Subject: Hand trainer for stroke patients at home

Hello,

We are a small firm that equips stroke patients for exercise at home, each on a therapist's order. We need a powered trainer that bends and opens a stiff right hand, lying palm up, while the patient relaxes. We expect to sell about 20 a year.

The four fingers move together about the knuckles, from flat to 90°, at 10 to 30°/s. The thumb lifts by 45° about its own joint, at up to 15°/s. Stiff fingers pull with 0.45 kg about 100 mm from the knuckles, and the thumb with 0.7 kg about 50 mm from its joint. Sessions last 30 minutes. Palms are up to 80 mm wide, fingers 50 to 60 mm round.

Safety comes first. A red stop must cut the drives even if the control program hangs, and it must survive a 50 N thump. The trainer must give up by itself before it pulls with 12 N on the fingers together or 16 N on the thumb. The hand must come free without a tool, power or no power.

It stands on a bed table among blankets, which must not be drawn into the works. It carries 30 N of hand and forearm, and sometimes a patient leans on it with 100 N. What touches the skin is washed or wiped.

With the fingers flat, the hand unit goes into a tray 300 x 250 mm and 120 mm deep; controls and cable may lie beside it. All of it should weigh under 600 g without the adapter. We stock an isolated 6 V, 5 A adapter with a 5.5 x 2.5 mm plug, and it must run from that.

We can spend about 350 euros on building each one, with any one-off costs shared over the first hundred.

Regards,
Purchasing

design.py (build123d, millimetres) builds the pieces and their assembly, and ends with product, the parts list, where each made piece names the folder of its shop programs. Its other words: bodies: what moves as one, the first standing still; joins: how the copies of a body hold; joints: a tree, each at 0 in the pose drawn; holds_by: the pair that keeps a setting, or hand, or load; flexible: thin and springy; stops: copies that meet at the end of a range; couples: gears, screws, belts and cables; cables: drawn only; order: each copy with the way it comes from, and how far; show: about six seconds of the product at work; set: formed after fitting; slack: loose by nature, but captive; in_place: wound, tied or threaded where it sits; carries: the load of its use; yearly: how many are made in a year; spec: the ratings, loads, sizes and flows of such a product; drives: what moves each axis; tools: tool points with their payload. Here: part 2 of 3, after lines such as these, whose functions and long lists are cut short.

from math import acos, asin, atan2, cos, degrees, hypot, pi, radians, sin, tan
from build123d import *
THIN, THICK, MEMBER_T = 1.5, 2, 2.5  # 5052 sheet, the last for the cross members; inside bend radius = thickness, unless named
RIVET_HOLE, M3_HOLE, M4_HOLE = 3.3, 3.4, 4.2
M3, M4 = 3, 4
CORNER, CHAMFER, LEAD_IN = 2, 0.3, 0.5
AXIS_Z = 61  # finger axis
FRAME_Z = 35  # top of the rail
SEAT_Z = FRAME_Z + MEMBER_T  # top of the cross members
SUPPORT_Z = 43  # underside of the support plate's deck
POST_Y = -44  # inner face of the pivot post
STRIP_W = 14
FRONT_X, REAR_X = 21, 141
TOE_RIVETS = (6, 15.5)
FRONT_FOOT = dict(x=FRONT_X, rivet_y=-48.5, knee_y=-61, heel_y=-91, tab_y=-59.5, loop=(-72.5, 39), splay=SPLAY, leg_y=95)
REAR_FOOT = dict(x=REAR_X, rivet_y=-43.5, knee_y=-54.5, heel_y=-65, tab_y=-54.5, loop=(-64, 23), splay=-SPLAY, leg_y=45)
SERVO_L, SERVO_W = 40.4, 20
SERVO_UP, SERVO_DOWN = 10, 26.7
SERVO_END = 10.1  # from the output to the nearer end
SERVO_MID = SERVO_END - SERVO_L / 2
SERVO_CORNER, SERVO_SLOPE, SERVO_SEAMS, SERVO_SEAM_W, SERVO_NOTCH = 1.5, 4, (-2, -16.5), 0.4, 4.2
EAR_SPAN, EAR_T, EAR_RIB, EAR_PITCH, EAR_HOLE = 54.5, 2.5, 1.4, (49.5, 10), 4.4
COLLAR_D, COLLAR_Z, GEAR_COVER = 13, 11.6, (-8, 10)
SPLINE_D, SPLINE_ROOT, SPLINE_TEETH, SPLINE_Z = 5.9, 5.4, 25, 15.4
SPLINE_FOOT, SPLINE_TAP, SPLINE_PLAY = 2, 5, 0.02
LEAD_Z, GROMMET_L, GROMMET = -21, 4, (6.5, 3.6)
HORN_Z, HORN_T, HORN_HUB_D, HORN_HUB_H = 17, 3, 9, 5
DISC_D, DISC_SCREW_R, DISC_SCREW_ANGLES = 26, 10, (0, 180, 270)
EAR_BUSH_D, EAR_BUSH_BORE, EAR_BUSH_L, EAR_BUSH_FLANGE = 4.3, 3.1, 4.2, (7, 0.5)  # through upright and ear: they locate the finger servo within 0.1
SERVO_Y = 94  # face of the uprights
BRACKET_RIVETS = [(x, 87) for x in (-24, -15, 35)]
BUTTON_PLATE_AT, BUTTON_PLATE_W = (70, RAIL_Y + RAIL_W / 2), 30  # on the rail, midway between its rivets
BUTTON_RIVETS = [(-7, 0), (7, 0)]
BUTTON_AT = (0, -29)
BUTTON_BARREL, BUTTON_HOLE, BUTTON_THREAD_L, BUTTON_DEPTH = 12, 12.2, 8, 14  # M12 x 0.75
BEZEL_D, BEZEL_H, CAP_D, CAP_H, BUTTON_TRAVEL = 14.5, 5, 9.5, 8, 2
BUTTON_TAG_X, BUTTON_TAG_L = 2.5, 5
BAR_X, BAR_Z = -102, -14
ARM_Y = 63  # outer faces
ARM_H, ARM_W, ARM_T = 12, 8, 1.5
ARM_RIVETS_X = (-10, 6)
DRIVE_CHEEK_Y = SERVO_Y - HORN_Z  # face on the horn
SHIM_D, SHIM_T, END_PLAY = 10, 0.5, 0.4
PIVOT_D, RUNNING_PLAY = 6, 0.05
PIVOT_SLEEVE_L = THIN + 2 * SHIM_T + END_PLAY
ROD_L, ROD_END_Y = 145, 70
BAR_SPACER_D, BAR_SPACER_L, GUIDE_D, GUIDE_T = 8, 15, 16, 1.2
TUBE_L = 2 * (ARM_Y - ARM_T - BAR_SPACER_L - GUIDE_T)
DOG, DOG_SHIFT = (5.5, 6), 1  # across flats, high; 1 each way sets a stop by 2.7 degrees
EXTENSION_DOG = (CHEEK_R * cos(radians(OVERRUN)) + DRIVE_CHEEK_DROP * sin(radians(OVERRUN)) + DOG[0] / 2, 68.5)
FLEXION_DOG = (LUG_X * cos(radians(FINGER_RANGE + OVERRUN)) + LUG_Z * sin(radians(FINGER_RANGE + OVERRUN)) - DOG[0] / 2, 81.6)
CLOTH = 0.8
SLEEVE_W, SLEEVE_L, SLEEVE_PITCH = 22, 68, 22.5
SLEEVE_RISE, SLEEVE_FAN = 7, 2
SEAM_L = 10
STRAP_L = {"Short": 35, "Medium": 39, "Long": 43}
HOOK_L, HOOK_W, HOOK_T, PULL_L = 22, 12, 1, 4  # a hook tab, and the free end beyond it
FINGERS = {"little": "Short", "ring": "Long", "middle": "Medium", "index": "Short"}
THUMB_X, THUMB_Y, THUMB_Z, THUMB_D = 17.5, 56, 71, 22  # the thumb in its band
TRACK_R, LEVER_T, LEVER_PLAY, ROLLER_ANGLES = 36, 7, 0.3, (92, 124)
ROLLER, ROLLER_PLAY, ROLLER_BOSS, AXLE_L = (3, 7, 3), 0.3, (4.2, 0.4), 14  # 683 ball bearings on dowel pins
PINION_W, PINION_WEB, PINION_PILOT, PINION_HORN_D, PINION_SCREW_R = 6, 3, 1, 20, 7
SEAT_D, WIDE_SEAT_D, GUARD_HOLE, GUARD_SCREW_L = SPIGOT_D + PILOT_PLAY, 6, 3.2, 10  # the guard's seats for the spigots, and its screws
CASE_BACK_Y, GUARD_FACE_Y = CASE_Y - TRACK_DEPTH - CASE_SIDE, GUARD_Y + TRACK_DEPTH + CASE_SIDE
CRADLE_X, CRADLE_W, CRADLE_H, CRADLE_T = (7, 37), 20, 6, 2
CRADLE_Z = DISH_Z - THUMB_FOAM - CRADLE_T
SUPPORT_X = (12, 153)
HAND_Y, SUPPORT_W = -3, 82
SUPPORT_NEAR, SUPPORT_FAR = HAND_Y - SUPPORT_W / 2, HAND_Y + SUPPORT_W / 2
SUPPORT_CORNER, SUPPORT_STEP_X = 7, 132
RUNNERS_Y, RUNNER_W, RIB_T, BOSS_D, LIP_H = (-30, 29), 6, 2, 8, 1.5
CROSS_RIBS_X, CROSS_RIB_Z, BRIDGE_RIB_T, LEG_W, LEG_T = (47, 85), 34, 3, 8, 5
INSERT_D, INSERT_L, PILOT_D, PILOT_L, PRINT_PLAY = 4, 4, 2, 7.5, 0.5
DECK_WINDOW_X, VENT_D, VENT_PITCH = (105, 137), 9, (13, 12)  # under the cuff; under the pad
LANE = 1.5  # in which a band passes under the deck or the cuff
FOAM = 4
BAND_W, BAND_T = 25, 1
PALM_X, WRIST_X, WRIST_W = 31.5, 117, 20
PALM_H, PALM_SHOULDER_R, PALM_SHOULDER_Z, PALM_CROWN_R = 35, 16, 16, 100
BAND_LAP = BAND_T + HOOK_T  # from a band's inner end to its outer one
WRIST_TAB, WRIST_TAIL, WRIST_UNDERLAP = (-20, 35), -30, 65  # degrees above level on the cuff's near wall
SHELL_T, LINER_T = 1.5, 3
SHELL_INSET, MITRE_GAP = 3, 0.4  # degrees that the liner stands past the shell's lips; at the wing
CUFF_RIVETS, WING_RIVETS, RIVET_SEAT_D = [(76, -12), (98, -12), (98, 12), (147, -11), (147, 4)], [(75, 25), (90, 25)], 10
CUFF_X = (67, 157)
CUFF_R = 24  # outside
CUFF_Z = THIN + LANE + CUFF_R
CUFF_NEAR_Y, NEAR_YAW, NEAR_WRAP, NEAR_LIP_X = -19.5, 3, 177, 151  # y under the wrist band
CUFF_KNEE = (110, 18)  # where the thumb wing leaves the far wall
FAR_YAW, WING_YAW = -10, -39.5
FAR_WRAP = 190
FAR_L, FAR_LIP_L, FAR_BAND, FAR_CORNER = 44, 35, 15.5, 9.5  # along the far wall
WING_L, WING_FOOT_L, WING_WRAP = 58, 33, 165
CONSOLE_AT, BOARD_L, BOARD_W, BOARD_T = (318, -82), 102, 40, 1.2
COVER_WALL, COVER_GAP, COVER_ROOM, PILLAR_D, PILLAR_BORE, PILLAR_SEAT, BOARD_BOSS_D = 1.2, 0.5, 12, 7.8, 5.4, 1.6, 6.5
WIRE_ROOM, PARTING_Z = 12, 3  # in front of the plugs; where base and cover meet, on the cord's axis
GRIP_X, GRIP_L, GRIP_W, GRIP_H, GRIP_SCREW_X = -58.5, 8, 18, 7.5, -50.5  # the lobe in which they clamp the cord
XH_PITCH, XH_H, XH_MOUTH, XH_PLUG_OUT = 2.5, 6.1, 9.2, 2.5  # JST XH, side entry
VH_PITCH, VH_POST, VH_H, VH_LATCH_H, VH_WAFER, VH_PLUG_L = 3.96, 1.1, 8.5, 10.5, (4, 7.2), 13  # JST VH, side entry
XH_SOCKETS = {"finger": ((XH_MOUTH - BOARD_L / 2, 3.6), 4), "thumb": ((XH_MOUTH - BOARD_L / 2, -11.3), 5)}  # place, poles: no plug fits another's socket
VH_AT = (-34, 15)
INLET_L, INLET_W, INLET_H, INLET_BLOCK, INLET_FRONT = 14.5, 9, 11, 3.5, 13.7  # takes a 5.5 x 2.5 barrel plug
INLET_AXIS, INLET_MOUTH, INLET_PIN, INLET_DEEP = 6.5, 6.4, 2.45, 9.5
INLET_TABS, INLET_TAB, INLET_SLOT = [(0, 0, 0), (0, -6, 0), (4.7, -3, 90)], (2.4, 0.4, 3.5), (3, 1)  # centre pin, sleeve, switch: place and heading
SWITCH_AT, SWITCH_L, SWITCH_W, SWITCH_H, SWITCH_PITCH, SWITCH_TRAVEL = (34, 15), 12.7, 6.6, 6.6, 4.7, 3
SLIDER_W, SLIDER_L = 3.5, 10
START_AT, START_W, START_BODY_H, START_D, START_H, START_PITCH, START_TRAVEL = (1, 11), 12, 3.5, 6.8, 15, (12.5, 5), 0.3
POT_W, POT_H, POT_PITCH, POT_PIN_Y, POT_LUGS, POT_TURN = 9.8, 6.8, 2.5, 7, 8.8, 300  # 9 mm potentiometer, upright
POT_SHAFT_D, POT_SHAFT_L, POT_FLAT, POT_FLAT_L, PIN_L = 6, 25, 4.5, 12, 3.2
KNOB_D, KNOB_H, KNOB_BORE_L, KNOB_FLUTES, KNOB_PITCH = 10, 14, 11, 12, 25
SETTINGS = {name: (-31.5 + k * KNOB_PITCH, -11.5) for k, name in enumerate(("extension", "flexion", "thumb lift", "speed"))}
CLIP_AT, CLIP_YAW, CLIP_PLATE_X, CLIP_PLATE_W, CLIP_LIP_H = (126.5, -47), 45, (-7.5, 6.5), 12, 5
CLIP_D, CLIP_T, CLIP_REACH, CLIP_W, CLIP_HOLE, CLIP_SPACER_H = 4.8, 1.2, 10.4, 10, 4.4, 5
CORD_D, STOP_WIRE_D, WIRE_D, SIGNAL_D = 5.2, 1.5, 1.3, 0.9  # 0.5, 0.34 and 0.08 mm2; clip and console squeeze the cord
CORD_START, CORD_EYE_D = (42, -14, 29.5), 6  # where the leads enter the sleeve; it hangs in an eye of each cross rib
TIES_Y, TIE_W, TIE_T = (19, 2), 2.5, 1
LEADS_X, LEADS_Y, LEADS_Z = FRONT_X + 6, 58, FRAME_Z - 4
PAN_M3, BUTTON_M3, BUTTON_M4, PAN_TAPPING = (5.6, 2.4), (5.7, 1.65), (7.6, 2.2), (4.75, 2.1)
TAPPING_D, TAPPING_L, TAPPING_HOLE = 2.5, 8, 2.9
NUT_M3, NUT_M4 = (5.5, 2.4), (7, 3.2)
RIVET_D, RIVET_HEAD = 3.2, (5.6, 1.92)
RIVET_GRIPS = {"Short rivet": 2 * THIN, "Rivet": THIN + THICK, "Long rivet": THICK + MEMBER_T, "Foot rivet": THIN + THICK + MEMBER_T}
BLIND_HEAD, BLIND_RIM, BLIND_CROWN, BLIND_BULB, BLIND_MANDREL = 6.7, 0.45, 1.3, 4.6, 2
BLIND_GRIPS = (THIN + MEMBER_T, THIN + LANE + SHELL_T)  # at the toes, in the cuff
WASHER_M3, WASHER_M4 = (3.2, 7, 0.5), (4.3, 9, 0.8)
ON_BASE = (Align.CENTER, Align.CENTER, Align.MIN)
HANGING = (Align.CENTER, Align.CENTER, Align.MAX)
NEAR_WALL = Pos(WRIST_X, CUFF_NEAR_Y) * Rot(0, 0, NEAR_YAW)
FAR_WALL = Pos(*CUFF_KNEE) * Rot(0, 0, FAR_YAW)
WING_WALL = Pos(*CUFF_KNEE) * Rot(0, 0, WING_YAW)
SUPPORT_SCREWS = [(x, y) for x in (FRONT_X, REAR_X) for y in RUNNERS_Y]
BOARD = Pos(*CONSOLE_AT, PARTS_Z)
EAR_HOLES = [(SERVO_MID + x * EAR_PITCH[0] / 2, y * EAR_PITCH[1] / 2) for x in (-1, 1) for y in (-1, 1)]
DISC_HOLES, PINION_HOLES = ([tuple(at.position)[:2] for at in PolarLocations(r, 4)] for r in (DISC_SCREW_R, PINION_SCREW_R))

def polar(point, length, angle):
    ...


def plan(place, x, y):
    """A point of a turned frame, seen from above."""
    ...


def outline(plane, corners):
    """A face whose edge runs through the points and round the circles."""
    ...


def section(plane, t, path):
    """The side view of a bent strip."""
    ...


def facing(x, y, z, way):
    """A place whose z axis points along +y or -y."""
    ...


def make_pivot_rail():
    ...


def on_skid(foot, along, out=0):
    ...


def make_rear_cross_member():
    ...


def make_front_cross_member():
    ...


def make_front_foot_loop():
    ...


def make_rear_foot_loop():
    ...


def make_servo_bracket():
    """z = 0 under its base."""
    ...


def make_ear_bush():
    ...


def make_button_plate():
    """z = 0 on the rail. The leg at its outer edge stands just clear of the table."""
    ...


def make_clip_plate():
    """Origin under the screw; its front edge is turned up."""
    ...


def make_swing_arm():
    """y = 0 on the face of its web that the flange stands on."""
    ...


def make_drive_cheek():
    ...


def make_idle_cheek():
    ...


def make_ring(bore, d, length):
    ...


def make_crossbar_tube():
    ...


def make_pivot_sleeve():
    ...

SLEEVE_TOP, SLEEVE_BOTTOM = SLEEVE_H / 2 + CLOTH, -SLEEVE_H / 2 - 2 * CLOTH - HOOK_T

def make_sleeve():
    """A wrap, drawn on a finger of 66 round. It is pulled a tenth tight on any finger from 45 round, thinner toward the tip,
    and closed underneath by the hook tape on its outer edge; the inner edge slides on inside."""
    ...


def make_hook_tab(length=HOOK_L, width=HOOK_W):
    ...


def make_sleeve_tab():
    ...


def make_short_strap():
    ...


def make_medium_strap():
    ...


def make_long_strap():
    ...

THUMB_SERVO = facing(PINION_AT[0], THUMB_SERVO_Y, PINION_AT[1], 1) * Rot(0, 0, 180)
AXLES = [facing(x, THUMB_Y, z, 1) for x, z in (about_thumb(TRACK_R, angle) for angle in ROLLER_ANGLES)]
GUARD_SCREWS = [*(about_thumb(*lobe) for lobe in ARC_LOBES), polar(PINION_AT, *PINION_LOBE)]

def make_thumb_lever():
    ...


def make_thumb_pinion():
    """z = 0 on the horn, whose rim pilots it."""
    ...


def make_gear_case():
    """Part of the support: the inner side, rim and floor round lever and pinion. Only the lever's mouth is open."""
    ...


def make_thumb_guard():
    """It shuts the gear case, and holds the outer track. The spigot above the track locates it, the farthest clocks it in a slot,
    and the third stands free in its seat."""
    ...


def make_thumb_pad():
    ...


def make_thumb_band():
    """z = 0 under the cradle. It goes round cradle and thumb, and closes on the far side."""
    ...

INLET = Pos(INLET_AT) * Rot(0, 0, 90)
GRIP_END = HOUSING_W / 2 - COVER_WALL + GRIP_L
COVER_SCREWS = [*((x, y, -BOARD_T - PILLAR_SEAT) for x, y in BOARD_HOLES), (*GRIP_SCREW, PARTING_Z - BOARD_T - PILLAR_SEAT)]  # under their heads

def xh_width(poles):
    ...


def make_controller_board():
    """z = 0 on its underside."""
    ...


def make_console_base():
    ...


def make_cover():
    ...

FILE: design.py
# ---------------------------------------------------------------- support

def block(xs, ys, zs):
    """A box between two x, two y and two z."""
    with BuildPart() as box:
        with Locations((xs[0], ys[0], zs[0])):
            Box(xs[1] - xs[0], ys[1] - ys[0], zs[1] - zs[0], align=Align.MIN)
    return box.part


def about(middle, size):
    return middle - size / 2, middle + size / 2


def make_support_plate():
    """z = 0 on the table. A ribbed deck, whose three legs take a patient's weight past the front cross member;
    the thumb's gear case is one of them."""
    front, rear = SUPPORT_X
    r, deck_z = SUPPORT_CORNER, SUPPORT_Z + THIN
    edge = [
        (front + r, SUPPORT_NEAR + r, r), (SUPPORT_STEP_X, SUPPORT_NEAR), (SUPPORT_STEP_X + r, SUPPORT_NEAR + r), (rear - r, SUPPORT_NEAR + 2 * r + CORNER, r),
        (rear - r, SUPPORT_FAR - r, r), (front + r, SUPPORT_FAR - r, r),
    ]
    (near, far), (front_rib, rear_rib) = RUNNERS_Y, CROSS_RIBS_X
    nose, lane = FRONT_X - STRIP_W / 2, about(PALM_X, BAND_W + 2 * BAND_T)
    rear_leg = [(CASE_BACK_Y - LEG_T, 0), (CASE_BACK_Y, 0), (CASE_BACK_Y, CROSS_RIB_Z), (far, CROSS_RIB_Z)]
    gear_case = make_gear_case()
    with BuildPart() as plate:
        extrude(outline(Plane.XY.offset(SUPPORT_Z), edge), amount=THIN, dir=(0, 0, 1))
        with BuildSketch(Plane.XY.offset(SUPPORT_Z)):
            with Locations((sum(DECK_WINDOW_X) / 2, (near + far) / 2)):
                RectangleRounded(DECK_WINDOW_X[1] - DECK_WINDOW_X[0], far - near - BOSS_D - RIB_T, r)
            with Locations((front_rib, (near + far) / 2)):
                with GridLocations(*VENT_PITCH, 4, 4):
                    Circle(VENT_D / 2)
        extrude(amount=THIN, mode=Mode.SUBTRACT)

        # seats on the cross members
        add(block((nose, lane[0]), RUNNERS_Y, (SEAT_Z + LANE, SUPPORT_Z)))
        add(block(about(REAR_X, RIB_T), RUNNERS_Y, (SEAT_Z, SUPPORT_Z)))
        for y in RUNNERS_Y:
            add(block((nose, front_rib), about(y, RUNNER_W), (SEAT_Z, SUPPORT_Z)))
            add(block((front_rib, REAR_X + STRIP_W / 2 + RIB_T), about(y, RIB_T), (SEAT_Z - LIP_H, SUPPORT_Z)))
            with Locations((FRONT_X, y, SEAT_Z), (REAR_X, y, SEAT_Z)):
                Cylinder(BOSS_D / 2, SUPPORT_Z - SEAT_Z, align=ON_BASE)
        add(block(about(REAR_X, STRIP_W + PRINT_PLAY), (SUPPORT_NEAR, SUPPORT_FAR), (FRAME_Z, SEAT_Z)), mode=Mode.SUBTRACT)
        with Locations(*[(x, y, SEAT_Z) for x, y in SUPPORT_SCREWS]):
            Cylinder(INSERT_D / 2, SUPPORT_Z - SEAT_Z - PRINT_PLAY, align=ON_BASE, mode=Mode.SUBTRACT)
        add(block(lane, (SUPPORT_NEAR, SUPPORT_FAR), (SUPPORT_Z - LANE, SUPPORT_Z)), mode=Mode.SUBTRACT)

        # two cross ribs, each with an eye for the cord, and the legs on them
        for x in CROSS_RIBS_X:
            add(block(about(x, RIB_T), (near - RUNNER_W / 2, CASE_BACK_Y), (CROSS_RIB_Z, SUPPORT_Z)))
            with BuildSketch(Plane.YZ.offset(x)):
                with Locations(CORD_START[1:]):
                    Rectangle(CORD_EYE_D + 2 * RIB_T, CROSS_RIB_Z - CORD_START[2], align=(Align.CENTER, Align.MIN))
                    Circle(CORD_EYE_D / 2 + RIB_T)
                    Circle(CORD_EYE_D / 2, mode=Mode.SUBTRACT)
            extrude(amount=RIB_T / 2, both=True)
        add(block((front_rib - RIB_T / 2, front_rib - RIB_T / 2 + LEG_T), about(near, RUNNER_W), (0, SUPPORT_Z)))
        extrude(outline(Plane.YZ.offset(rear_rib), rear_leg), amount=RIB_T / 2, both=True)
        add(gear_case)

        # bridge to the gear case: the ribs are thicker here, and the deck runs on over them to take the lifted thumb's pull
        for x in CROSS_RIBS_X:
            add(block(about(x, BRIDGE_RIB_T), (far, CASE_BACK_Y), (CROSS_RIB_Z, SUPPORT_Z)))
        add(block((front_rib - BRIDGE_RIB_T / 2, rear_rib + BRIDGE_RIB_T / 2), (SUPPORT_FAR, CASE_BACK_Y), (SUPPORT_Z, deck_z)))

        # seats that hold the cuff clear of the wrist band
        with Locations(*[(x, y, deck_z + LANE) for x, y in CUFF_RIVETS + WING_RIVETS]):
            Cylinder(RIVET_SEAT_D / 2, LANE, align=HANGING)
            Hole(RIVET_HOLE / 2, LANE + THIN)
    return plate.part


# ---------------------------------------------------------------- pad, bands and cuff; z = 0 under the deck, but for the pad on its underside

def make_hand_pad():
    front, rear = SUPPORT_X[0] - BAND_T, CUFF_X[0] - 1
    with BuildPart() as pad:
        with BuildSketch() as sketch:
            with Locations(((front + rear) / 2, HAND_Y)):
                Rectangle(rear - front, SUPPORT_W + 2 * BAND_T)
            fillet(sketch.vertices().group_by(Axis.X)[0], SUPPORT_CORNER + BAND_T)
        extrude(amount=FOAM)
    return pad.part


def make_palm_band():
    """It goes round deck and palm, and closes on the little finger's side."""
    near, far = SUPPORT_NEAR - BAND_T, SUPPORT_FAR + BAND_T
    path = [
        (near - BAND_T / 2, PALM_SHOULDER_Z), (SUPPORT_NEAR, BAND_T, BAND_T), (SUPPORT_FAR, BAND_T, BAND_T),
        (far - PALM_SHOULDER_R, PALM_SHOULDER_Z, PALM_SHOULDER_R), (HAND_Y, PALM_H - PALM_CROWN_R, PALM_CROWN_R),
        (near - BAND_LAP + PALM_SHOULDER_R, PALM_SHOULDER_Z, PALM_SHOULDER_R), (near - BAND_LAP - BAND_T / 2, PALM_SHOULDER_Z - HOOK_W - PULL_L),
    ]
    with BuildPart() as band:
        extrude(section(Plane.YZ.offset(PALM_X), BAND_T, path), amount=BAND_W / 2, both=True)
    return band.part


def across(wall, along):
    """The plane square to a wall of the cuff."""
    return Plane(wall * Location(Plane.YZ.offset(along)))


def round_near_wall(r, t, start, end):
    """The path of a strip that lies round the cuff's near wall, upward from one angle above level to another."""
    ends = [polar(polar((0, CUFF_Z), r + t / 2, 180 - angle), lip, 90 - angle) for angle, lip in ((start, -1), (end, 1))]
    return [ends[0], (0, CUFF_Z, -r), ends[1]]


def make_wrist_band():
    """It goes round the cuff, and closes on its near wall."""
    bottom, top = CUFF_Z - CUFF_R - BAND_T, CUFF_Z + CUFF_R + BAND_LAP
    far = [(-1, bottom + BAND_T / 2), (0, CUFF_Z + BAND_LAP / 2, CUFF_R + BAND_LAP / 2), (-1, top + BAND_T / 2)]
    span = [*(plan(NEAR_WALL, side * WRIST_W / 2, 1) for side in (-1, 1)), *(plan(FAR_WALL, FAR_BAND + side * WRIST_W / 2, -1) for side in (1, -1))]
    with BuildPart() as band:
        for z in (bottom, top):
            extrude(outline(Plane.XY.offset(z), span), amount=BAND_T, dir=(0, 0, 1))
        extrude(section(across(FAR_WALL, FAR_BAND), BAND_T, far), amount=WRIST_W / 2, both=True)
        for r, start, end in ((CUFF_R, -90, WRIST_UNDERLAP), (CUFF_R + BAND_LAP, WRIST_TAIL, 90)):
            extrude(section(across(NEAR_WALL, 0), BAND_T, round_near_wall(r, BAND_T, start, end)), amount=WRIST_W / 2, both=True)
    return band.part


def make_wrist_tab():
    with BuildPart() as tab:
        extrude(section(Plane.YZ, HOOK_T, round_near_wall(CUFF_R + BAND_T, HOOK_T, *WRIST_TAB)), amount=WRIST_W / 2 - 1, both=True)
    return tab.part


def curled_wall(wall, way, wrap, side_view, r, t, mitre=None):
    """A wall along the x of wall, of outer radius r, cut to its side view, and at the knee to the mitre."""
    with BuildLine(across(wall, -SUPPORT_X[1])) as arc:
        CenterArc((0, CUFF_Z), r - t / 2, -90, way * wrap)
    middle = Face.extrude(arc.edges()[0], across(wall, 0).z_dir * 3 * SUPPORT_X[1])
    with BuildPart() as cut:
        extrude(outline(Plane(wall * Location(Plane.XZ)), side_view), amount=2 * CUFF_R, both=True)
        if mitre:
            split(bisect_by=across(Pos(*CUFF_KNEE) * Rot(0, 0, (FAR_YAW + WING_YAW) / 2), -MITRE_GAP * (mitre == Keep.BOTTOM)), keep=mitre)
    with BuildPart() as curled:
        thicken(middle.intersect(cut.part.solid()).faces()[0], amount=t / 2, both=True)
    return curled.part


def make_cuff_layer(r, t, inset=0, rivets=()):
    front, rear, lip = (x - WRIST_X for x in (*CUFF_X, NEAR_LIP_X))
    top = CUFF_Z + r
    floor = [plan(NEAR_WALL, front, 0), plan(NEAR_WALL, rear, 0), plan(FAR_WALL, FAR_L, 0), CUFF_KNEE, (CUFF_X[0], CUFF_KNEE[1])]
    far_view = [(-CUFF_R, 0), (FAR_L, 0), (FAR_L - FAR_CORNER, CUFF_Z + FOAM, FAR_CORNER), (FAR_LIP_L, top - t / 2 - 1), (FAR_LIP_L, top), (-CUFF_R, top)]
    near_view = [(front, 0), (rear, 0), (rear, CUFF_Z), (lip, top), (front, top)]
    with BuildPart() as layer:
        extrude(outline(Plane.XY.offset(CUFF_Z - r), floor), amount=t, dir=(0, 0, 1))
        add(curled_wall(NEAR_WALL, -1, NEAR_WRAP - inset, near_view, r, t))
        add(curled_wall(FAR_WALL, 1, FAR_WRAP - inset, far_view, r, t, Keep.TOP))
        for x, y in rivets:
            with Locations((x, y, CUFF_Z - r + t)):
                Hole(RIVET_HOLE / 2, t)
    return layer.part


def make_wing_layer(r, t, inset=0, rivets=()):
    # The flare round the ball of the thumb is a panel of its own, as flat sheet takes no double curve
    top = CUFF_Z + r
    floor = [(CUFF_X[0], CUFF_KNEE[1]), CUFF_KNEE, plan(WING_WALL, -WING_FOOT_L, 0), (CUFF_X[0], SUPPORT_FAR - FOAM)]
    view = [(-WING_FOOT_L, 0), (CUFF_R, 0), (CUFF_R, top), (-WING_L, top), (CUFF_R / 2 - WING_L, CUFF_Z + FOAM, CUFF_R / 2), (-WING_FOOT_L, CUFF_Z - CUFF_R + FOAM)]
    with BuildPart() as layer:
        extrude(outline(Plane.XY.offset(CUFF_Z - r), floor), amount=t, dir=(0, 0, 1))
        add(curled_wall(WING_WALL, 1, WING_WRAP - inset, view, r, t, Keep.BOTTOM))
        for x, y in rivets:
            with Locations((x, y, CUFF_Z - r + t)):
                Hole(RIVET_HOLE / 2, t)
    return layer.part


def make_cuff_shell():
    """Bent hot, it keeps its shape, and its walls spring apart to let the wrist in from above."""
    return make_cuff_layer(CUFF_R, SHELL_T, SHELL_INSET, CUFF_RIVETS)


def make_wing_shell():
    return make_wing_layer(CUFF_R, SHELL_T, SHELL_INSET, WING_RIVETS)


def make_cuff():
    """Closed-cell foam, which wipes clean, lines the shell all over."""
    return make_cuff_layer(CUFF_R - SHELL_T, LINER_T)


def make_cuff_wing():
    return make_wing_layer(CUFF_R - SHELL_T, LINER_T)


# ---------------------------------------------------------------- bought parts

def spline_section(plane, play=0):
    with BuildSketch(plane) as sketch:
        Polygon(*[polar((0, 0), ((SPLINE_D, SPLINE_ROOT)[k % 2] + play) / 2, 180 * k / SPLINE_TEETH) for k in range(2 * SPLINE_TEETH)], align=None)
    return sketch.sketch


def make_servo_case():
    far_end = SERVO_END - SERVO_L
    with BuildPart() as case:
        with BuildSketch(Plane.XY.offset(-SERVO_DOWN)):
            with Locations((SERVO_MID, 0)):
                RectangleRounded(SERVO_L, SERVO_W, SERVO_CORNER)
        extrude(amount=SERVO_UP + SERVO_DOWN)
        chamfer(case.edges().group_by(Axis.Z)[0], SERVO_CORNER / 2)
        slope = [(far_end, SERVO_UP - SERVO_SLOPE), (far_end + SERVO_SLOPE, SERVO_UP), (far_end, SERVO_UP)]
        extrude(outline(Plane.XZ, slope), amount=SERVO_W, both=True, mode=Mode.SUBTRACT)
        for z in SERVO_SEAMS:  # gear cap, body, bottom cover
            with BuildSketch(Plane.XY.offset(z)):
                with Locations((SERVO_MID, 0)):
                    Rectangle(SERVO_L, SERVO_W)
                    RectangleRounded(SERVO_L - 2 * SERVO_SEAM_W, SERVO_W - 2 * SERVO_SEAM_W, SERVO_CORNER, mode=Mode.SUBTRACT)
            extrude(amount=SERVO_SEAM_W, mode=Mode.SUBTRACT)
        with BuildSketch():
            with Locations((SERVO_MID, 0)):
                RectangleRounded(EAR_SPAN, SERVO_W, SERVO_CORNER)
            with Locations(*EAR_HOLES):
                Circle(EAR_HOLE / 2, mode=Mode.SUBTRACT)
        extrude(amount=EAR_T)
        ribs = [(SERVO_MID - EAR_SPAN / 2, EAR_T), (SERVO_MID + EAR_SPAN / 2, EAR_T), (SERVO_END, 2 * EAR_T), (far_end, 2 * EAR_T)]
        extrude(outline(Plane.XZ, ribs), amount=EAR_RIB / 2, both=True)
        for x, d in ((0, COLLAR_D), GEAR_COVER):
            with Locations((x, 0, SERVO_UP)):
                Cylinder(d / 2, COLLAR_Z - SERVO_UP, align=ON_BASE)
        with Locations((0, 0, COLLAR_Z)):
            Hole((SPLINE_D + RUNNING_PLAY) / 2, SPLINE_FOOT)
        with Locations((SERVO_MID, 0, -SERVO_DOWN)):  # the heads of the case's own four screws, in notches at its corners
            with GridLocations(SERVO_L - SERVO_NOTCH, SERVO_W - SERVO_NOTCH, 2, 2):
                Box(SERVO_NOTCH, SERVO_NOTCH, 1.5, align=ON_BASE, mode=Mode.SUBTRACT)
                with Locations((0, 0, 0.5)):
                    Cylinder(1.6, 1, align=ON_BASE)
        with Locations((SERVO_END + GROMMET_L / 2, 0, LEAD_Z)):
            Box(GROMMET_L, *GROMMET)
    return case.part


def make_servo_output():
    with BuildPart() as output:
        with Locations((0, 0, COLLAR_Z)):
            Cylinder(SPLINE_D / 2, SPLINE_FOOT, align=HANGING)
        extrude(spline_section(Plane.XY.offset(COLLAR_Z)), amount=SPLINE_Z - COLLAR_Z)
        with Locations((0, 0, SPLINE_Z)):
            Hole(M3 / 2, SPLINE_TAP)
    return output.part


def make_horn(d, holes):
    with BuildPart() as horn:
        with Locations((0, 0, HORN_Z)):
            Cylinder(d / 2, HORN_T, align=HANGING)
            Cylinder(HORN_HUB_D / 2, HORN_HUB_H, align=HANGING)
            Hole(M3_HOLE / 2)
            with Locations(*holes):
                Hole(M3 / 2)
        extrude(spline_section(Plane.XY.offset(SPLINE_Z), SPLINE_PLAY), amount=-HORN_HUB_H, mode=Mode.SUBTRACT)
    return horn.part


def make_disc_horn():
    return make_horn(DISC_D, DISC_HOLES)


def make_pinion_horn():
    return make_horn(PINION_HORN_D, PINION_HOLES)


def make_button_body():
    with BuildPart() as body:
        Cone(BEZEL_D / 2, BEZEL_D / 2 - 1.5, BEZEL_H, align=ON_BASE)
        Cylinder(BUTTON_BARREL / 2, BUTTON_THREAD_L, align=HANGING)
        Cylinder(BUTTON_BARREL / 2 - 1, BUTTON_DEPTH, align=HANGING)
        with Locations((-BUTTON_TAG_X, 0, -BUTTON_DEPTH), (BUTTON_TAG_X, 0, -BUTTON_DEPTH)):
            Box(0.5, 2.2, BUTTON_TAG_L, align=HANGING)
        Cylinder(CAP_D / 2 + 0.1, BEZEL_H, align=ON_BASE, mode=Mode.SUBTRACT)
    return body.part


def make_button_cap():
    with BuildPart() as cap:
        with Locations((0, 0, BUTTON_TRAVEL)):
            Cylinder(CAP_D / 2, CAP_H - BUTTON_TRAVEL, align=ON_BASE)
        fillet(cap.edges().sort_by(Axis.Z)[-1], 1)
    return cap.part


def make_xh_socket(poles):
    """Origin between its pins, on the board; the mouth faces +x."""
    with BuildPart() as socket:
        with Locations((XH_MOUTH, 0)):
            Box(7, xh_width(poles) - 0.1, XH_H, align=(Align.MAX, Align.CENTER, Align.MIN))
        with GridLocations(0, XH_PITCH, 1, poles):
            with Locations((0, 0, XH_H / 2)):
                Box(0.6, 0.6, XH_H / 2 + PIN_L, align=HANGING)
                Box(3, 0.6, 0.6, align=(Align.MIN, Align.CENTER, Align.MAX))
        add(make_xh_plug(poles, 0.1), mode=Mode.SUBTRACT)
    return socket.part


def make_xh_plug(poles, play=0):
    with BuildPart() as plug:
        with Locations((XH_MOUTH + XH_PLUG_OUT, 0, XH_H / 2)):
            Box(7.5, xh_width(poles) - 1.8 + play, 4.1 + play, align=(Align.MAX, Align.CENTER, Align.CENTER))
            Box(7.5, 1 + play, XH_H / 2 + play, align=(Align.MAX, Align.CENTER, Align.MIN))  # key
    return plug.part


def make_vh_socket(post=VH_POST):
    with BuildPart() as socket:
        with Locations((VH_WAFER[0], 0)):
            Box(VH_WAFER[1] - VH_WAFER[0], 2 * VH_PITCH, VH_H, align=(Align.MIN, Align.CENTER, Align.MIN))
        with GridLocations(0, VH_PITCH, 1, 2):
            with Locations((-post / 2, 0, (VH_H + post) / 2)):
                Box(post, post, (VH_H + post) / 2 + PIN_L, align=(Align.MIN, Align.CENTER, Align.MAX))
                Box(15, post, post, align=(Align.MIN, Align.CENTER, Align.MAX))
        with Locations((VH_WAFER[1], 0, VH_H)):  # locking ramp, which also keys the plug
            Box(6, VH_PITCH, 1.2, align=(Align.MIN, Align.CENTER, Align.MAX))
    return socket.part


def make_vh_plug():
    with BuildPart() as plug:
        with Locations((VH_WAFER[1], 0, 0.2)):
            Box(VH_PLUG_L, 2 * VH_PITCH, VH_H - 0.2, align=(Align.MIN, Align.CENTER, Align.MIN))
            Box(VH_PLUG_L, VH_PITCH + 1, VH_LATCH_H - 0.2, align=(Align.MIN, Align.CENTER, Align.MIN))  # latch
        add(make_vh_socket(VH_POST - 0.04), mode=Mode.SUBTRACT)  # its contacts grip the posts
    return plug.part


def make_switch_body():
    with BuildPart() as body:
        Box(SWITCH_L, SWITCH_W, SWITCH_H, align=ON_BASE)
        with GridLocations(SWITCH_PITCH, 0, 3, 1):
            Box(1.2, 0.8, PIN_L, align=HANGING)
        with Locations((0, 0, SWITCH_H)):
            Box(SLIDER_W + SWITCH_TRAVEL, SLIDER_W + 0.1, CORNER, align=HANGING, mode=Mode.SUBTRACT)
    return body.part


def make_switch_slider():
    with BuildPart() as slider:
        with Locations((-SWITCH_TRAVEL / 2, 0, SWITCH_H - CORNER + 0.05)):
            Box(SLIDER_W, SLIDER_W, SLIDER_L + CORNER, align=ON_BASE)
    return slider.part


def make_start_body():
    with BuildPart() as body:
        Box(START_W, START_W, START_BODY_H, align=ON_BASE)
        with Locations((0, 0, 1)):
            with GridLocations(*START_PITCH, 2, 2):
                Box(0.6, 0.9, PIN_L + 1, align=HANGING)
        with Locations((0, 0, START_BODY_H)):
            Hole(START_D / 2 + 0.1, 1 + START_TRAVEL)
    return body.part


def make_start_button():
    with BuildPart() as button:
        with Locations((0, 0, START_H)):
            Cylinder(START_D / 2, START_H - START_BODY_H + 1, align=HANGING)
        chamfer(button.edges().sort_by(Axis.Z)[-1], CHAMFER)
    return button.part


def make_pot_body():
    """Origin on the board, under the shaft."""
    with BuildPart() as body:
        Box(POT_W, POT_W, POT_H, align=ON_BASE)
        with Locations((0, POT_PIN_Y + 0.15, 1)):
            with GridLocations(POT_PITCH, 0, 3, 1):
                Box(0.8, 0.3, PIN_L + 1, align=(Align.CENTER, Align.MAX, Align.MAX))
                Box(0.8, POT_PIN_Y / 2, 0.3, align=(Align.CENTER, Align.MAX, Align.MAX))
        with GridLocations(POT_LUGS, 0, 2, 1):
            Box(0.8, 1.6, PIN_L, align=HANGING)
        with Locations((0, 0, POT_H)):
            Hole((POT_SHAFT_D + RUNNING_PLAY) / 2, POT_H / 2)
    return body.part


def make_pot_shaft():
    """Origin on the board; the flat faces +y."""
    with BuildPart() as shaft:
        with Locations((0, 0, POT_SHAFT_L)):
            Cylinder(POT_SHAFT_D / 2, POT_SHAFT_L - POT_H / 2, align=HANGING)
            with Locations((0, POT_FLAT)):
                Box(POT_SHAFT_D, POT_SHAFT_D, POT_FLAT_L, align=HANGING, mode=Mode.SUBTRACT)
    return shaft.part


def make_knob():
    with BuildPart() as knob:
        Cylinder(KNOB_D / 2, KNOB_H, align=ON_BASE)
        chamfer(knob.edges().sort_by(Axis.Z)[-1], 0.8)
        with Locations((0, 0, KNOB_H)):
            with PolarLocations(KNOB_D / 2 + 0.25, KNOB_FLUTES, 180 / KNOB_FLUTES):
                Hole(0.65, KNOB_BORE_L)
            with Locations((0, KNOB_D / 4)):  # pointer
                Box(1.2, 3, 0.4, align=HANGING, mode=Mode.SUBTRACT)
        with BuildSketch():
            Circle(POT_SHAFT_D / 2)
            with Locations((0, POT_FLAT)):
                Rectangle(POT_SHAFT_D, POT_SHAFT_D, mode=Mode.SUBTRACT)
        extrude(amount=KNOB_BORE_L, mode=Mode.SUBTRACT)
    return knob.part

def make_supply_inlet():
    """Origin on the centre pin's tab; the plug enters from -y."""
    back, (tab_w, tab_t, tab_l) = INLET_L - INLET_FRONT, INLET_TAB
    with BuildPart() as body:
        add(block(about(0, INLET_W), (-INLET_FRONT, INLET_BLOCK - INLET_FRONT), (0, INLET_H)))
        add(block(about(0, INLET_W), (1 - INLET_FRONT, back), (0, INLET_AXIS)))
        with Locations(facing(0, back, INLET_AXIS, 1)):
            Cylinder(0.9 * (INLET_H - INLET_AXIS), INLET_L - 1, align=HANGING)
        with Locations(facing(0, -INLET_FRONT, INLET_AXIS, -1)):
            Hole(INLET_MOUTH / 2, INLET_DEEP)
        with Locations(INLET_TABS[2][:2]):
            Box(2 * tab_t, tab_w, 2 * tab_l, mode=Mode.SUBTRACT)
    return body.part


def make_inlet_contacts():
    tab_w, tab_t, tab_l = INLET_TAB
    with BuildPart() as contacts:
        with Locations(facing(0, INLET_DEEP - INLET_FRONT, INLET_AXIS, -1)):
            Cylinder(INLET_PIN / 2, INLET_DEEP - 1, align=ON_BASE)
        fillet(contacts.edges().group_by(Axis.Y)[0], 0.3 * INLET_PIN)
        with Locations(*[tab[:2] for tab in INLET_TABS[:2]]):
            Box(tab_w, tab_t, tab_l, align=HANGING)
        with Locations(INLET_TABS[2][:2]):
            Box(tab_t, tab_w, 2 * tab_l)
    return contacts.part


def make_stop_dog():
    """A hexagon standoff, with its flats across x."""
    flats, high = DOG
    with BuildPart() as dog:
        Cylinder(0.59 * flats, high, align=ON_BASE)
        chamfer(dog.edges().filter_by(GeomType.CIRCLE), 0.08 * flats)
        with BuildSketch():
            RegularPolygon(flats / 2, 6, major_radius=False, rotation=30)
        extrude(amount=high, mode=Mode.INTERSECT)
        Hole(M3 / 2)
    return dog.part


def make_cable_clip():
    """Origin on the screw, under the flat leg."""
    r, end = CLIP_D / 2, CLIP_W / 2
    path = [(end, CLIP_T / 2), (-CLIP_REACH, CLIP_T + r, -r), (2 * r + 0.4 - CLIP_REACH, 2 * CLIP_T + 1.05, 1), (end, 1.5 * CLIP_T + 0.05)]
    with BuildPart() as clip:
        extrude(section(Plane.XZ, CLIP_T, path), amount=CLIP_W / 2, both=True)
        Hole(CLIP_HOLE / 2)
    return clip.part


def make_cable_tie():
    """Round the front cross member and the leads under it."""
    x, leads = STRIP_W / 2, (LEADS_X - FRONT_X, LEADS_Z - FRAME_Z - 0.7)
    with BuildPart() as tie:
        for grow, mode in ((TIE_T, Mode.ADD), (0, Mode.SUBTRACT)):
            loop = [(x, MEMBER_T, 0.05 + grow), (-x, MEMBER_T, 0.05 + grow), (-x, 0, 0.05 + grow), (*leads, 2.9 + grow)]
            extrude(outline(Plane.XZ, loop), amount=TIE_W / 2, both=True, mode=mode)
        with Locations((x + TIE_T, 0, THICK / 2)):
            Box(3.6, 4.7, 4, align=(Align.MIN, Align.CENTER, Align.CENTER))
    return tie.part


def make_screw(d, length, head, recess):
    across_head, high = head
    with BuildPart() as screw:
        Cylinder(across_head / 2, high, align=ON_BASE)
        fillet(screw.edges().sort_by(Axis.Z)[-1], 0.7 * high)
        Cylinder(d / 2, length, align=HANGING)
        chamfer(screw.edges().sort_by(Axis.Z)[0], 0.12 * d)
        with BuildSketch(Plane.XY.offset(high)):
            if recess == "cross":
                Rectangle(0.9 * d, 0.2 * d)
                Rectangle(0.2 * d, 0.9 * d)
            else:
                RegularPolygon(recess / 2, 6, major_radius=False)
        extrude(amount=-0.6 * high, mode=Mode.SUBTRACT)
    return screw.part


def make_nut(d, size, collar=0):
    flats, high = size
    with BuildPart() as nut:
        with BuildSketch():
            RegularPolygon(flats / 2, 6, major_radius=False)
        extrude(amount=high)
        if collar:  # nylon insert
            with Locations((0, 0, high)):
                Cone(0.47 * flats, 0.4 * flats, collar, align=ON_BASE)
        Hole(d / 2)
    return nut.part


def make_rod():
    with BuildPart() as rod:
        Cylinder(M4 / 2, ROD_L, align=HANGING)
        chamfer(rod.edges().filter_by(GeomType.CIRCLE), 0.5)
    return rod.part


def make_axle():
    with BuildPart() as pin:
        Cylinder(ROLLER[0] / 2, AXLE_L, align=ON_BASE)
        chamfer(pin.edges().filter_by(GeomType.CIRCLE), CHAMFER)
    return pin.part


def make_clinch_stud(d, length):
    """z = 0 on its head, which lies flush in the sheet."""
    with BuildPart() as stud:
        Cylinder(d / 2, length, align=ON_BASE)
        chamfer(stud.edges().sort_by(Axis.Z)[-1], 0.12 * d)
    return stud.part


def make_tapping_screw(length=TAPPING_L):
    with BuildPart() as screw:
        add(make_screw(TAPPING_D, length - 0.8 * TAPPING_D, PAN_TAPPING, "cross"))
        with Locations((0, 0, -length)):
            Cone(0.1 * TAPPING_D, TAPPING_D / 2, 0.8 * TAPPING_D + CHAMFER * 2, align=ON_BASE)
    return screw.part


def make_blind_rivet(grip):
    """Its body, as set."""
    bore, back = BLIND_MANDREL / 2, -grip
    with BuildPart() as body:
        with BuildSketch(Plane.XZ):
            with BuildLine():
                Polyline((BLIND_HEAD / 2, BLIND_RIM), (BLIND_HEAD / 2, 0), (RIVET_D / 2, 0), (RIVET_D / 2, back))
                Spline((RIVET_D / 2, back), (BLIND_BULB / 2, back - 0.4 * RIVET_D), (0.54 * RIVET_D, back - RIVET_D), tangents=((1, 0), (-0.2, -1)))  # swollen by the mandrel
                Polyline((0.54 * RIVET_D, back - RIVET_D), (bore, back - RIVET_D), (bore, BLIND_CROWN))
                ThreePointArc((bore, BLIND_CROWN), (0.32 * BLIND_HEAD, BLIND_RIM + 0.72 * (BLIND_CROWN - BLIND_RIM)), (BLIND_HEAD / 2, BLIND_RIM))
            make_face()
        revolve(axis=Axis.Z)
    return body.part


def make_mandrel(grip):
    top, tail = 0.3 * BLIND_CROWN, -grip - RIVET_D
    with BuildPart() as mandrel:
        with Locations((0, 0, (top + tail) / 2)):
            Cylinder(BLIND_MANDREL / 2, top - tail)  # broken off inside the head
        with Locations((0, 0, tail - 0.2 * RIVET_D)):
            Cylinder(0.46 * RIVET_D, 0.4 * RIVET_D)
        fillet(mandrel.edges().group_by(Axis.Z)[0], 0.25 * RIVET_D)
    return mandrel.part


def make_insert():
    with BuildPart() as insert:
        Cylinder(INSERT_D / 2, INSERT_L, align=HANGING)
        Hole(M3 / 2)
    return insert.part


def make_rivet(grip):
    """A solid rivet as set."""
    rim, crown, shank = RIVET_HEAD[0] / 2, RIVET_HEAD[1], RIVET_D / 2
    with BuildPart() as rivet:
        with BuildSketch(Plane.XZ):
            with BuildLine():
                Polyline((rim, 0), (shank, 0), (shank, -grip), (rim, -grip))
                TangentArc((0, -grip - crown), (rim, -grip), tangent=(1, 0))
                Line((0, -grip - crown), (0, crown))
                TangentArc((0, crown), (rim, 0), tangent=(1, 0))
            make_face()
        revolve(axis=Axis.Z)
    return rivet.part


# ---------------------------------------------------------------- places

FRAME, SUPPORT, SWING = Pos(0, 0, FRAME_Z), Pos(0, 0, SUPPORT_Z), Pos(0, 0, AXIS_Z)
OVER = Rot(180, 0, 0)
FEET = (FRONT_FOOT, REAR_FOOT)
TOES = [FRAME * Pos(foot["x"], 0) * on_skid(foot, along, THIN) for foot in FEET for along in TOE_RIVETS]
CUFF_SEATS = [SUPPORT * Pos(x, y, THIN + LANE + SHELL_T) for x, y in CUFF_RIVETS + WING_RIVETS]
FINGER_SERVO = facing(0, SERVO_Y, AXIS_Z, -1) * Rot(0, 0, 180)
PINION = THUMB_SERVO * Pos(0, 0, HORN_Z)
ROLLERS = [axle * flip * Pos(0, 0, LEVER_T / 2 + ROLLER_BOSS[1]) for axle in AXLES for flip in (OVER, Pos())]
DOGS = [Pos(*at, SEAT_Z) for at in (EXTENSION_DOG, FLEXION_DOG)]
CRADLE = Pos(0, THUMB_Y, CRADLE_Z)
PIVOT = facing(0, POST_Y - THICK, AXIS_Z, -1)
CHEEK_SCREWS = [facing(0, DRIVE_CHEEK_Y - THICK, AXIS_Z, -1) * Pos(polar((0, 0), DISC_SCREW_R, angle)) for angle in DISC_SCREW_ANGLES]
BAR_ENDS = [facing(BAR_X, side * ARM_Y, AXIS_Z + BAR_Z, side) for side in (-1, 1)]
BUTTON_PLATE = Pos(*BUTTON_PLATE_AT, FRAME_Z)
BUTTON = BUTTON_PLATE * Pos(*BUTTON_AT, THIN)
XH = {name: BOARD * Pos(*at) * Rot(0, 0, 180) for name, (at, _) in XH_SOCKETS.items()}
VH = BOARD * Pos(*VH_AT) * Rot(0, 0, 180)
SWITCH, START = BOARD * Pos(*SWITCH_AT), BOARD * Pos(*START_AT)
POTS = [BOARD * Pos(*at) for at in SETTINGS.values()]
CLIP = Pos(*CLIP_AT, FRAME_Z - THICK - CLIP_SPACER_H) * Rot(0, 0, CLIP_YAW + 180) * OVER
CLIP_GRIP = 2 * CLIP_T + 0.05
FINGER_Y = {name: (k - 1.5) * SLEEVE_PITCH for k, name in enumerate(FINGERS)}
STRAPS = {name: SWING * Pos(BAR_X, y, BAR_Z) * Rot(0, -SLEEVE_RISE, 0) for name, y in FINGER_Y.items()}
SLEEVES = [STRAPS[name] * Pos(STRAP_L[size] - SEAM_L, 0) * Rot(0, 0, SLEEVE_FAN) for name, size in FINGERS.items()]
HOOK_TABS = [
    *(STRAPS[name] * Pos(STRAP_L[size] + HOOK_L / 2, 0, SLEEVE_BOTTOM - HOOK_T) for name, size in FINGERS.items()),
    facing(PALM_X, SUPPORT_NEAR - 2 * BAND_T, SUPPORT_Z + PALM_SHOULDER_Z - HOOK_W / 2, -1),
    facing(THUMB_X, THUMB_Y + CRADLE_W / 2 + BAND_T, THUMB_Z - HOOK_W / 2, 1),
]
FINGER_EARS = [FINGER_SERVO * Pos(x, y, EAR_T) for x, y in EAR_HOLES]
EAR_BACKS = [ear * Pos(0, 0, -EAR_T - THICK - EAR_BUSH_FLANGE[1]) for ear in FINGER_EARS]
THUMB_EARS = [THUMB_SERVO * Pos(x, y) * OVER for x, y in EAR_HOLES]

if __name__ == "__main__":
    servo_case, servo_output, sleeve, sleeve_tab, hook_tab = make_servo_case(), make_servo_output(), make_sleeve(), make_sleeve_tab(), make_hook_tab()
    ear_bush, stop_dog, axle, roller = make_ear_bush(), make_stop_dog(), make_axle(), make_ring(*ROLLER)
    swing_arm, short_strap, cable_tie, pot_body, pot_shaft, knob = make_swing_arm(), make_short_strap(), make_cable_tie(), make_pot_body(), make_pot_shaft(), make_knob()
    rivet_3, rivet_35, rivet_45, rivet_6 = (make_rivet(grip) for grip in RIVET_GRIPS.values())
    toe_rivet, cuff_rivet = (make_blind_rivet(grip) for grip in BLIND_GRIPS)
    toe_mandrel, cuff_mandrel = (make_mandrel(grip) for grip in BLIND_GRIPS)
    pan = {length: make_screw(M3, length, PAN_M3, "cross") for length in (6, 10)}
    button_head = {length: make_screw(M3, length, BUTTON_M3, 2) for length in (5, 6, 8)}
    tapping, guard_screw, insert = make_tapping_screw(), make_tapping_screw(GUARD_SCREW_L), make_insert()
    locknut_m3, locknut_m4 = make_nut(M3, NUT_M3, 1.6), make_nut(M4, NUT_M4, 1.8)
    washer_m3, washer_m4, shim = make_ring(*WASHER_M3), make_ring(*WASHER_M4), make_ring(PIVOT_D + 0.2, SHIM_D, SHIM_T)
    bar_spacer, guide_washer = make_ring(M4_HOLE, BAR_SPACER_D, BAR_SPACER_L), make_ring(WASHER_M4[0], GUIDE_D, GUIDE_T)

    assembly = Compound(children=[
        FRAME * make_pivot_rail(),  # Pivot rail-1
        FRAME * Pos(FRONT_X, 0) * make_front_cross_member(),  # Front cross member-1
        FRAME * Pos(REAR_X, 0) * make_rear_cross_member(),  # Rear cross member-1
        FRAME * Pos(FRONT_X, 0) * make_front_foot_loop(),  # Front foot loop-1
        FRAME * Pos(REAR_X, 0) * make_rear_foot_loop(),  # Rear foot loop-1
        Pos(0, 0, SEAT_Z) * make_servo_bracket(),  # Servo bracket-1
        BUTTON_PLATE * make_button_plate(),  # Button plate-1
        *[FRAME * Pos(foot["x"], foot["rivet_y"], MEMBER_T + THIN) * rivet_6 for foot in FEET],  # Foot rivet
        *[place * toe_rivet for place in TOES],  # Toe rivet
        *[place * toe_mandrel for place in TOES],  # Toe mandrel
        *[Pos(x, y, SEAT_Z + THICK) * rivet_45 for x, y in BRACKET_RIVETS],  # Long rivet
        *[BUTTON_PLATE * Pos(x, y, THIN) * rivet_35 for x, y in BUTTON_RIVETS],  # Rivet

        FINGER_SERVO * servo_case,  # Servo case-1
        FINGER_SERVO * servo_output,  # Servo output-1
        THUMB_SERVO * servo_case,  # Thumb servo case-1
        THUMB_SERVO * servo_output,  # Thumb servo output-1
        *[ear * washer_m3 for ear in FINGER_EARS + THUMB_EARS],  # Ear washer
        *[ear * Pos(0, 0, WASHER_M3[2]) * pan[10] for ear in FINGER_EARS],  # Screw M3x10
        *[back * ear_bush for back in EAR_BACKS],  # Ear bush
        *[back * OVER * Rot(0, 0, 30) * locknut_m3 for back in EAR_BACKS],  # Locknut M3
        *[ear * Pos(0, 0, WASHER_M3[2]) * button_head[8] for ear in THUMB_EARS],  # Ear screw
        *[ear * Pos(0, 0, -EAR_T) * insert for ear in THUMB_EARS],  # Ear insert
        *[dog * stop_dog for dog in DOGS],  # Stop dog
        *[dog * Pos(0, 0, -MEMBER_T) * OVER * washer_m3 for dog in DOGS],  # Stop washer
        *[dog * Pos(0, 0, -MEMBER_T - WASHER_M3[2]) * OVER * button_head[8] for dog in DOGS],  # Stop screw
        BUTTON * make_button_body(),  # Button body-1
        BUTTON * make_button_cap(),  # Button cap-1
        BUTTON * Pos(0, 0, -THIN) * OVER * make_nut(BUTTON_BARREL, (14, 3)),  # Button nut-1

        FINGER_SERVO * make_disc_horn(),  # Disc horn-1
        *[horn * Pos(0, 0, HORN_Z) * pan[6] for horn in (FINGER_SERVO, THUMB_SERVO)],  # Horn screw
        SWING * make_drive_cheek(),  # Drive cheek-1
        *[place * button_head[5] for place in CHEEK_SCREWS],  # Cheek screw
        SWING * Pos(0, ARM_Y - ARM_T) * swing_arm,  # Swing arm-1
        *[facing(x, ARM_Y - ARM_T, AXIS_Z + BAR_Z, -1) * rivet_35 for x in ARM_RIVETS_X],  # Rivet
        SWING * make_idle_cheek(),  # Idle cheek-1
        SWING * Pos(0, -ARM_Y) * swing_arm,  # Swing arm-2
        *[facing(x, -ARM_Y, AXIS_Z + BAR_Z, -1) * rivet_3 for x in ARM_RIVETS_X],  # Short rivet
        facing(0, POST_Y, AXIS_Z, -1) * make_clinch_stud(M4, 20),  # Pivot stud-1
        PIVOT * make_pivot_sleeve(),  # Pivot sleeve-1
        *[PIVOT * Pos(0, 0, z) * shim for z in (0, PIVOT_SLEEVE_L - SHIM_T)],  # Nylon washer
        PIVOT * Pos(0, 0, PIVOT_SLEEVE_L) * washer_m4,  # Washer M4-1
        PIVOT * Pos(0, 0, PIVOT_SLEEVE_L + WASHER_M4[2]) * locknut_m4,  # Locknut M4-1
        facing(BAR_X, ROD_END_Y, AXIS_Z + BAR_Z, 1) * make_rod(),  # Crossbar rod-1
        facing(BAR_X, -TUBE_L / 2, AXIS_Z + BAR_Z, 1) * make_crossbar_tube(),  # Crossbar tube-1
        *[end * Pos(0, 0, -ARM_T) * OVER * bar_spacer for end in BAR_ENDS],  # Bar spacer
        *[end * Pos(0, 0, -ARM_T - BAR_SPACER_L) * OVER * guide_washer for end in BAR_ENDS],  # Guide washer
        *[end * washer_m4 for end in BAR_ENDS],  # Washer M4
        BAR_ENDS[0] * Pos(0, 0, WASHER_M4[2]) * locknut_m4,  # Brass locknut-1
        BAR_ENDS[1] * Pos(0, 0, WASHER_M4[2]) * locknut_m4,  # Locknut M4-2
        STRAPS["little"] * short_strap,  # Short strap-1
        STRAPS["ring"] * make_long_strap(),  # Long strap-1
        STRAPS["middle"] * make_medium_strap(),  # Medium strap-1
        STRAPS["index"] * short_strap,  # Short strap-2
        *[place * sleeve for place in SLEEVES],  # Sleeve
        *[place * Pos(SLEEVE_L / 2, 0, SLEEVE_BOTTOM + CLOTH) * sleeve_tab for place in SLEEVES],  # Sleeve tab
        *[place * hook_tab for place in HOOK_TABS],  # Hook tab

        THUMB_SERVO * make_pinion_horn(),  # Pinion horn-1
        PINION * make_thumb_pinion(),  # Thumb pinion-1
        *[PINION * Pos(x, y, PINION_WEB) * button_head[6] for x, y in PINION_HOLES[::2]],  # Pinion screw
        make_thumb_lever(),  # Thumb lever-1
        CRADLE * Pos(CRADLE_X[0], 0) * make_thumb_pad(),  # Thumb pad-1
        CRADLE * Pos(THUMB_X, 0) * make_thumb_band(),  # Thumb band-1
        *[place * Pos(0, 0, -AXLE_L / 2) * axle for place in AXLES],  # Axle
        *[place * roller for place in ROLLERS],  # Roller
        make_thumb_guard(),  # Thumb guard-1
        *[facing(x, GUARD_FACE_Y, z, 1) * guard_screw for x, z in GUARD_SCREWS],  # Guard screw

        make_support_plate(),  # Support plate-1
        *[Pos(x, y, SEAT_Z) * OVER * insert for x, y in SUPPORT_SCREWS],  # Insert
        *[Pos(x, y, FRAME_Z) * OVER * button_head[6] for x, y in SUPPORT_SCREWS],  # Support screw
        SUPPORT * Pos(0, 0, THIN) * make_hand_pad(),  # Hand pad-1
        SUPPORT * make_cuff_shell(),  # Cuff shell-1
        SUPPORT * make_wing_shell(),  # Wing shell-1
        *[place * cuff_rivet for place in CUFF_SEATS],  # Cuff rivet
        *[place * cuff_mandrel for place in CUFF_SEATS],  # Cuff mandrel
        SUPPORT * make_cuff(),  # Cuff-1
        SUPPORT * make_cuff_wing(),  # Cuff wing-1
        SUPPORT * make_palm_band(),  # Palm band-1
        SUPPORT * make_wrist_band(),  # Wrist band-1
        SUPPORT * NEAR_WALL * make_wrist_tab(),  # Wrist tab-1

        BOARD * make_console_base(),  # Console base-1
        BOARD * Pos(0, 0, -BOARD_T) * make_controller_board(),  # Controller board-1
        BOARD * make_cover(),  # Cover-1
        *[BOARD * Pos(*at) * OVER * tapping for at in COVER_SCREWS],  # Cover screw
        XH["finger"] * make_xh_socket(4),  # Servo socket-1
        XH["finger"] * make_xh_plug(4),  # Servo plug-1
        XH["thumb"] * make_xh_socket(5),  # Thumb socket-1
        XH["thumb"] * make_xh_plug(5),  # Thumb plug-1
        VH * make_vh_socket(),  # Button socket-1
        VH * make_vh_plug(),  # Button plug-1
        BOARD * INLET * make_supply_inlet(),  # Supply inlet-1
        BOARD * INLET * make_inlet_contacts(),  # Inlet contacts-1
        START * make_start_body(),  # Start switch-1
        START * make_start_button(),  # Start button-1
        SWITCH * make_switch_body(),  # Power switch-1
        SWITCH * make_switch_slider(),  # Switch slider-1
        *[pot * pot_body for pot in POTS],  # Potentiometer
        *[pot * pot_shaft for pot in POTS],  # Potentiometer shaft
        *[pot * Pos(0, 0, POT_SHAFT_L - KNOB_BORE_L + COVER_GAP) * knob for pot in POTS],  # Knob
        FRAME * Pos(*CLIP_AT) * make_clip_plate(),  # Clip plate-1
        FRAME * Pos(*CLIP_AT, THIN) * make_screw(M4, 20, BUTTON_M4, 2.5),  # Screw M4x20-1
        CLIP * OVER * make_ring(M4_HOLE, BAR_SPACER_D, CLIP_SPACER_H),  # Clip spacer-1
        CLIP * make_cable_clip(),  # Cable clip-1
        CLIP * Pos(0, 0, CLIP_GRIP) * washer_m4,  # Washer M4-4
        CLIP * Pos(0, 0, CLIP_GRIP + WASHER_M4[2]) * locknut_m4,  # Locknut M4-3
        *[FRAME * Pos(FRONT_X, y) * cable_tie for y in TIES_Y],  # Cable tie
    ])


# ---------------------------------------------------------------- product

def made(name, material, finish, **more):
    return {name: {"folder": name.lower().replace(" ", "_"), "material": material, "finish": finish, **more}}


def copies(name, *numbers):
    return [f"{name}-{n}" for n in numbers]


def tapped(x, y, top, depth):
    return {"male": False, "d": M3, "pitch": 0.5, "from": [x, y, top], "to": [x, y, top - depth]}


def put(names, way, travel=40, **more):
    return {"put": [names] if isinstance(names, str) else names, "from": list(way), "travel": travel, **more}


def blind(name, numbers, way, travel):
    return [put([f"{name} rivet-{n}", f"{name} mandrel-{n}"], way, travel) for n in numbers]


def led(names, *moves):
    return {"put": [names] if isinstance(names, str) else names, "path": [list(move) for move in moves]}


def group(name, *steps):
    return {"group": name, "steps": list(steps)}


def first(*names):
    return {"put": list(names)}


def way_point(place, at, way):
    return ["frame", list((place * Pos(*at)).position), list((place * Pos(*way)).position - place.position)]


def wire(d, colour, *points):
    return {"d": d, "finish": colour, "through": [p if p[0] == "frame" else ["frame", list(p[0]), list(p[1])] for p in points]}


UP, DOWN, NEAR, FAR, TIP, ELBOW = (0, 0, 1), (0, 0, -1), (0, -1, 0), (0, 1, 0), (-1, 0, 0), (1, 0, 0)
SHEET, PROFILE, BRIGHT = "aluminium 5052-H32", "aluminium 6063-T6", "aluminium"
BLACK_CLOTH, CUFF_GREY = "#1b1b1c fabric", "#8f8c86"
FINGER_MOTOR = "hobby servo standard 60 g, digital, 180 deg, 2 N m, with position feedback wire"
THUMB_MOTOR = "hobby servo standard 55 g, metal gears, 1 N m, with position feedback wire"
FINGER_DRIVE = {"rated": 0.58, "peak": 1.76, "speed": 330}  # at 6 V; rated is a third of stall
THUMB_DRIVE = {"rated": 0.89, "peak": 2.7, "speed": 115}  # the servo's 0.33 and 1 N m, through 3:1 at 90%
PUSH_BUTTON = "panel push button 12 mm, momentary, one break contact, raised red cap, 5 A 28 V DC"
SLIDE_SWITCH = "slide switch SPDT, upright, for boards, long slider, 6 A 28 V"
BARREL_SOCKET = "DC barrel socket 5.5 x 2.5, for boards, 24 V 5 A"
START_SWITCH = "tactile switch 12 x 12 x 15, through-hole, 2.6 N"
POTENTIOMETER = "PCB potentiometer 9 mm, 10k linear, upright, snap-in, plastic D shaft 25"
TOE_BLIND_RIVET, CUFF_BLIND_RIVET = "blind rivet 3.2 x 8, dome, aluminium, set in a stack of 4", "blind rivet 3.2 x 8, dome, aluminium, grip 3.5 to 5"
STRAP_COPIES = dict(zip(FINGERS, ["Short strap-1", "Long strap-1", "Medium strap-1", "Short strap-2"]))
SLEEVE_COPIES = {name: [STRAP_COPIES[name], f"Sleeve-{n}", f"Hook tab-{n}", f"Sleeve tab-{n}"] for n, name in enumerate(FINGERS, 1)}
CONNECTORS = ("Servo", "Thumb", "Button")
SOLDERED = [*(f"{kind} socket-1" for kind in CONNECTORS), "Supply inlet-1"]
SERVO_WIRES = {  # return, supply, pulse, angle
    -1.5: (WIRE_D, "#5a2d12 plastic"), -0.5: (WIRE_D, "#c0281e plastic"), 0.5: (SIGNAL_D, "#e07018 plastic"), 1.5: (SIGNAL_D, "white plastic"),
}
STOP_WIRES = {k: (STOP_WIRE_D, "black plastic") for k in (-1, 1)}
LEADS = {"finger": SERVO_WIRES, "thumb": SERVO_WIRES, "button": STOP_WIRES}
STRANDS = {  # each wire's place in the cord
    **{(name, k): polar((0, 0), 1.7, heading - 45 * k) for name, heading in (("finger", 90), ("thumb", -90)) for k in SERVO_WIRES},
    **{("button", k): (k * STOP_WIRE_D / 2, 0) for k in STOP_WIRES},
}
SHEATH_END = BOARD * Pos(GRIP_X, GRIP_END - GRIP_L + CORNER, PARTING_Z)


def into_cord(name, k):
    return way_point(Pos(CORD_START), (0, *STRANDS[name, k]), ELBOW)
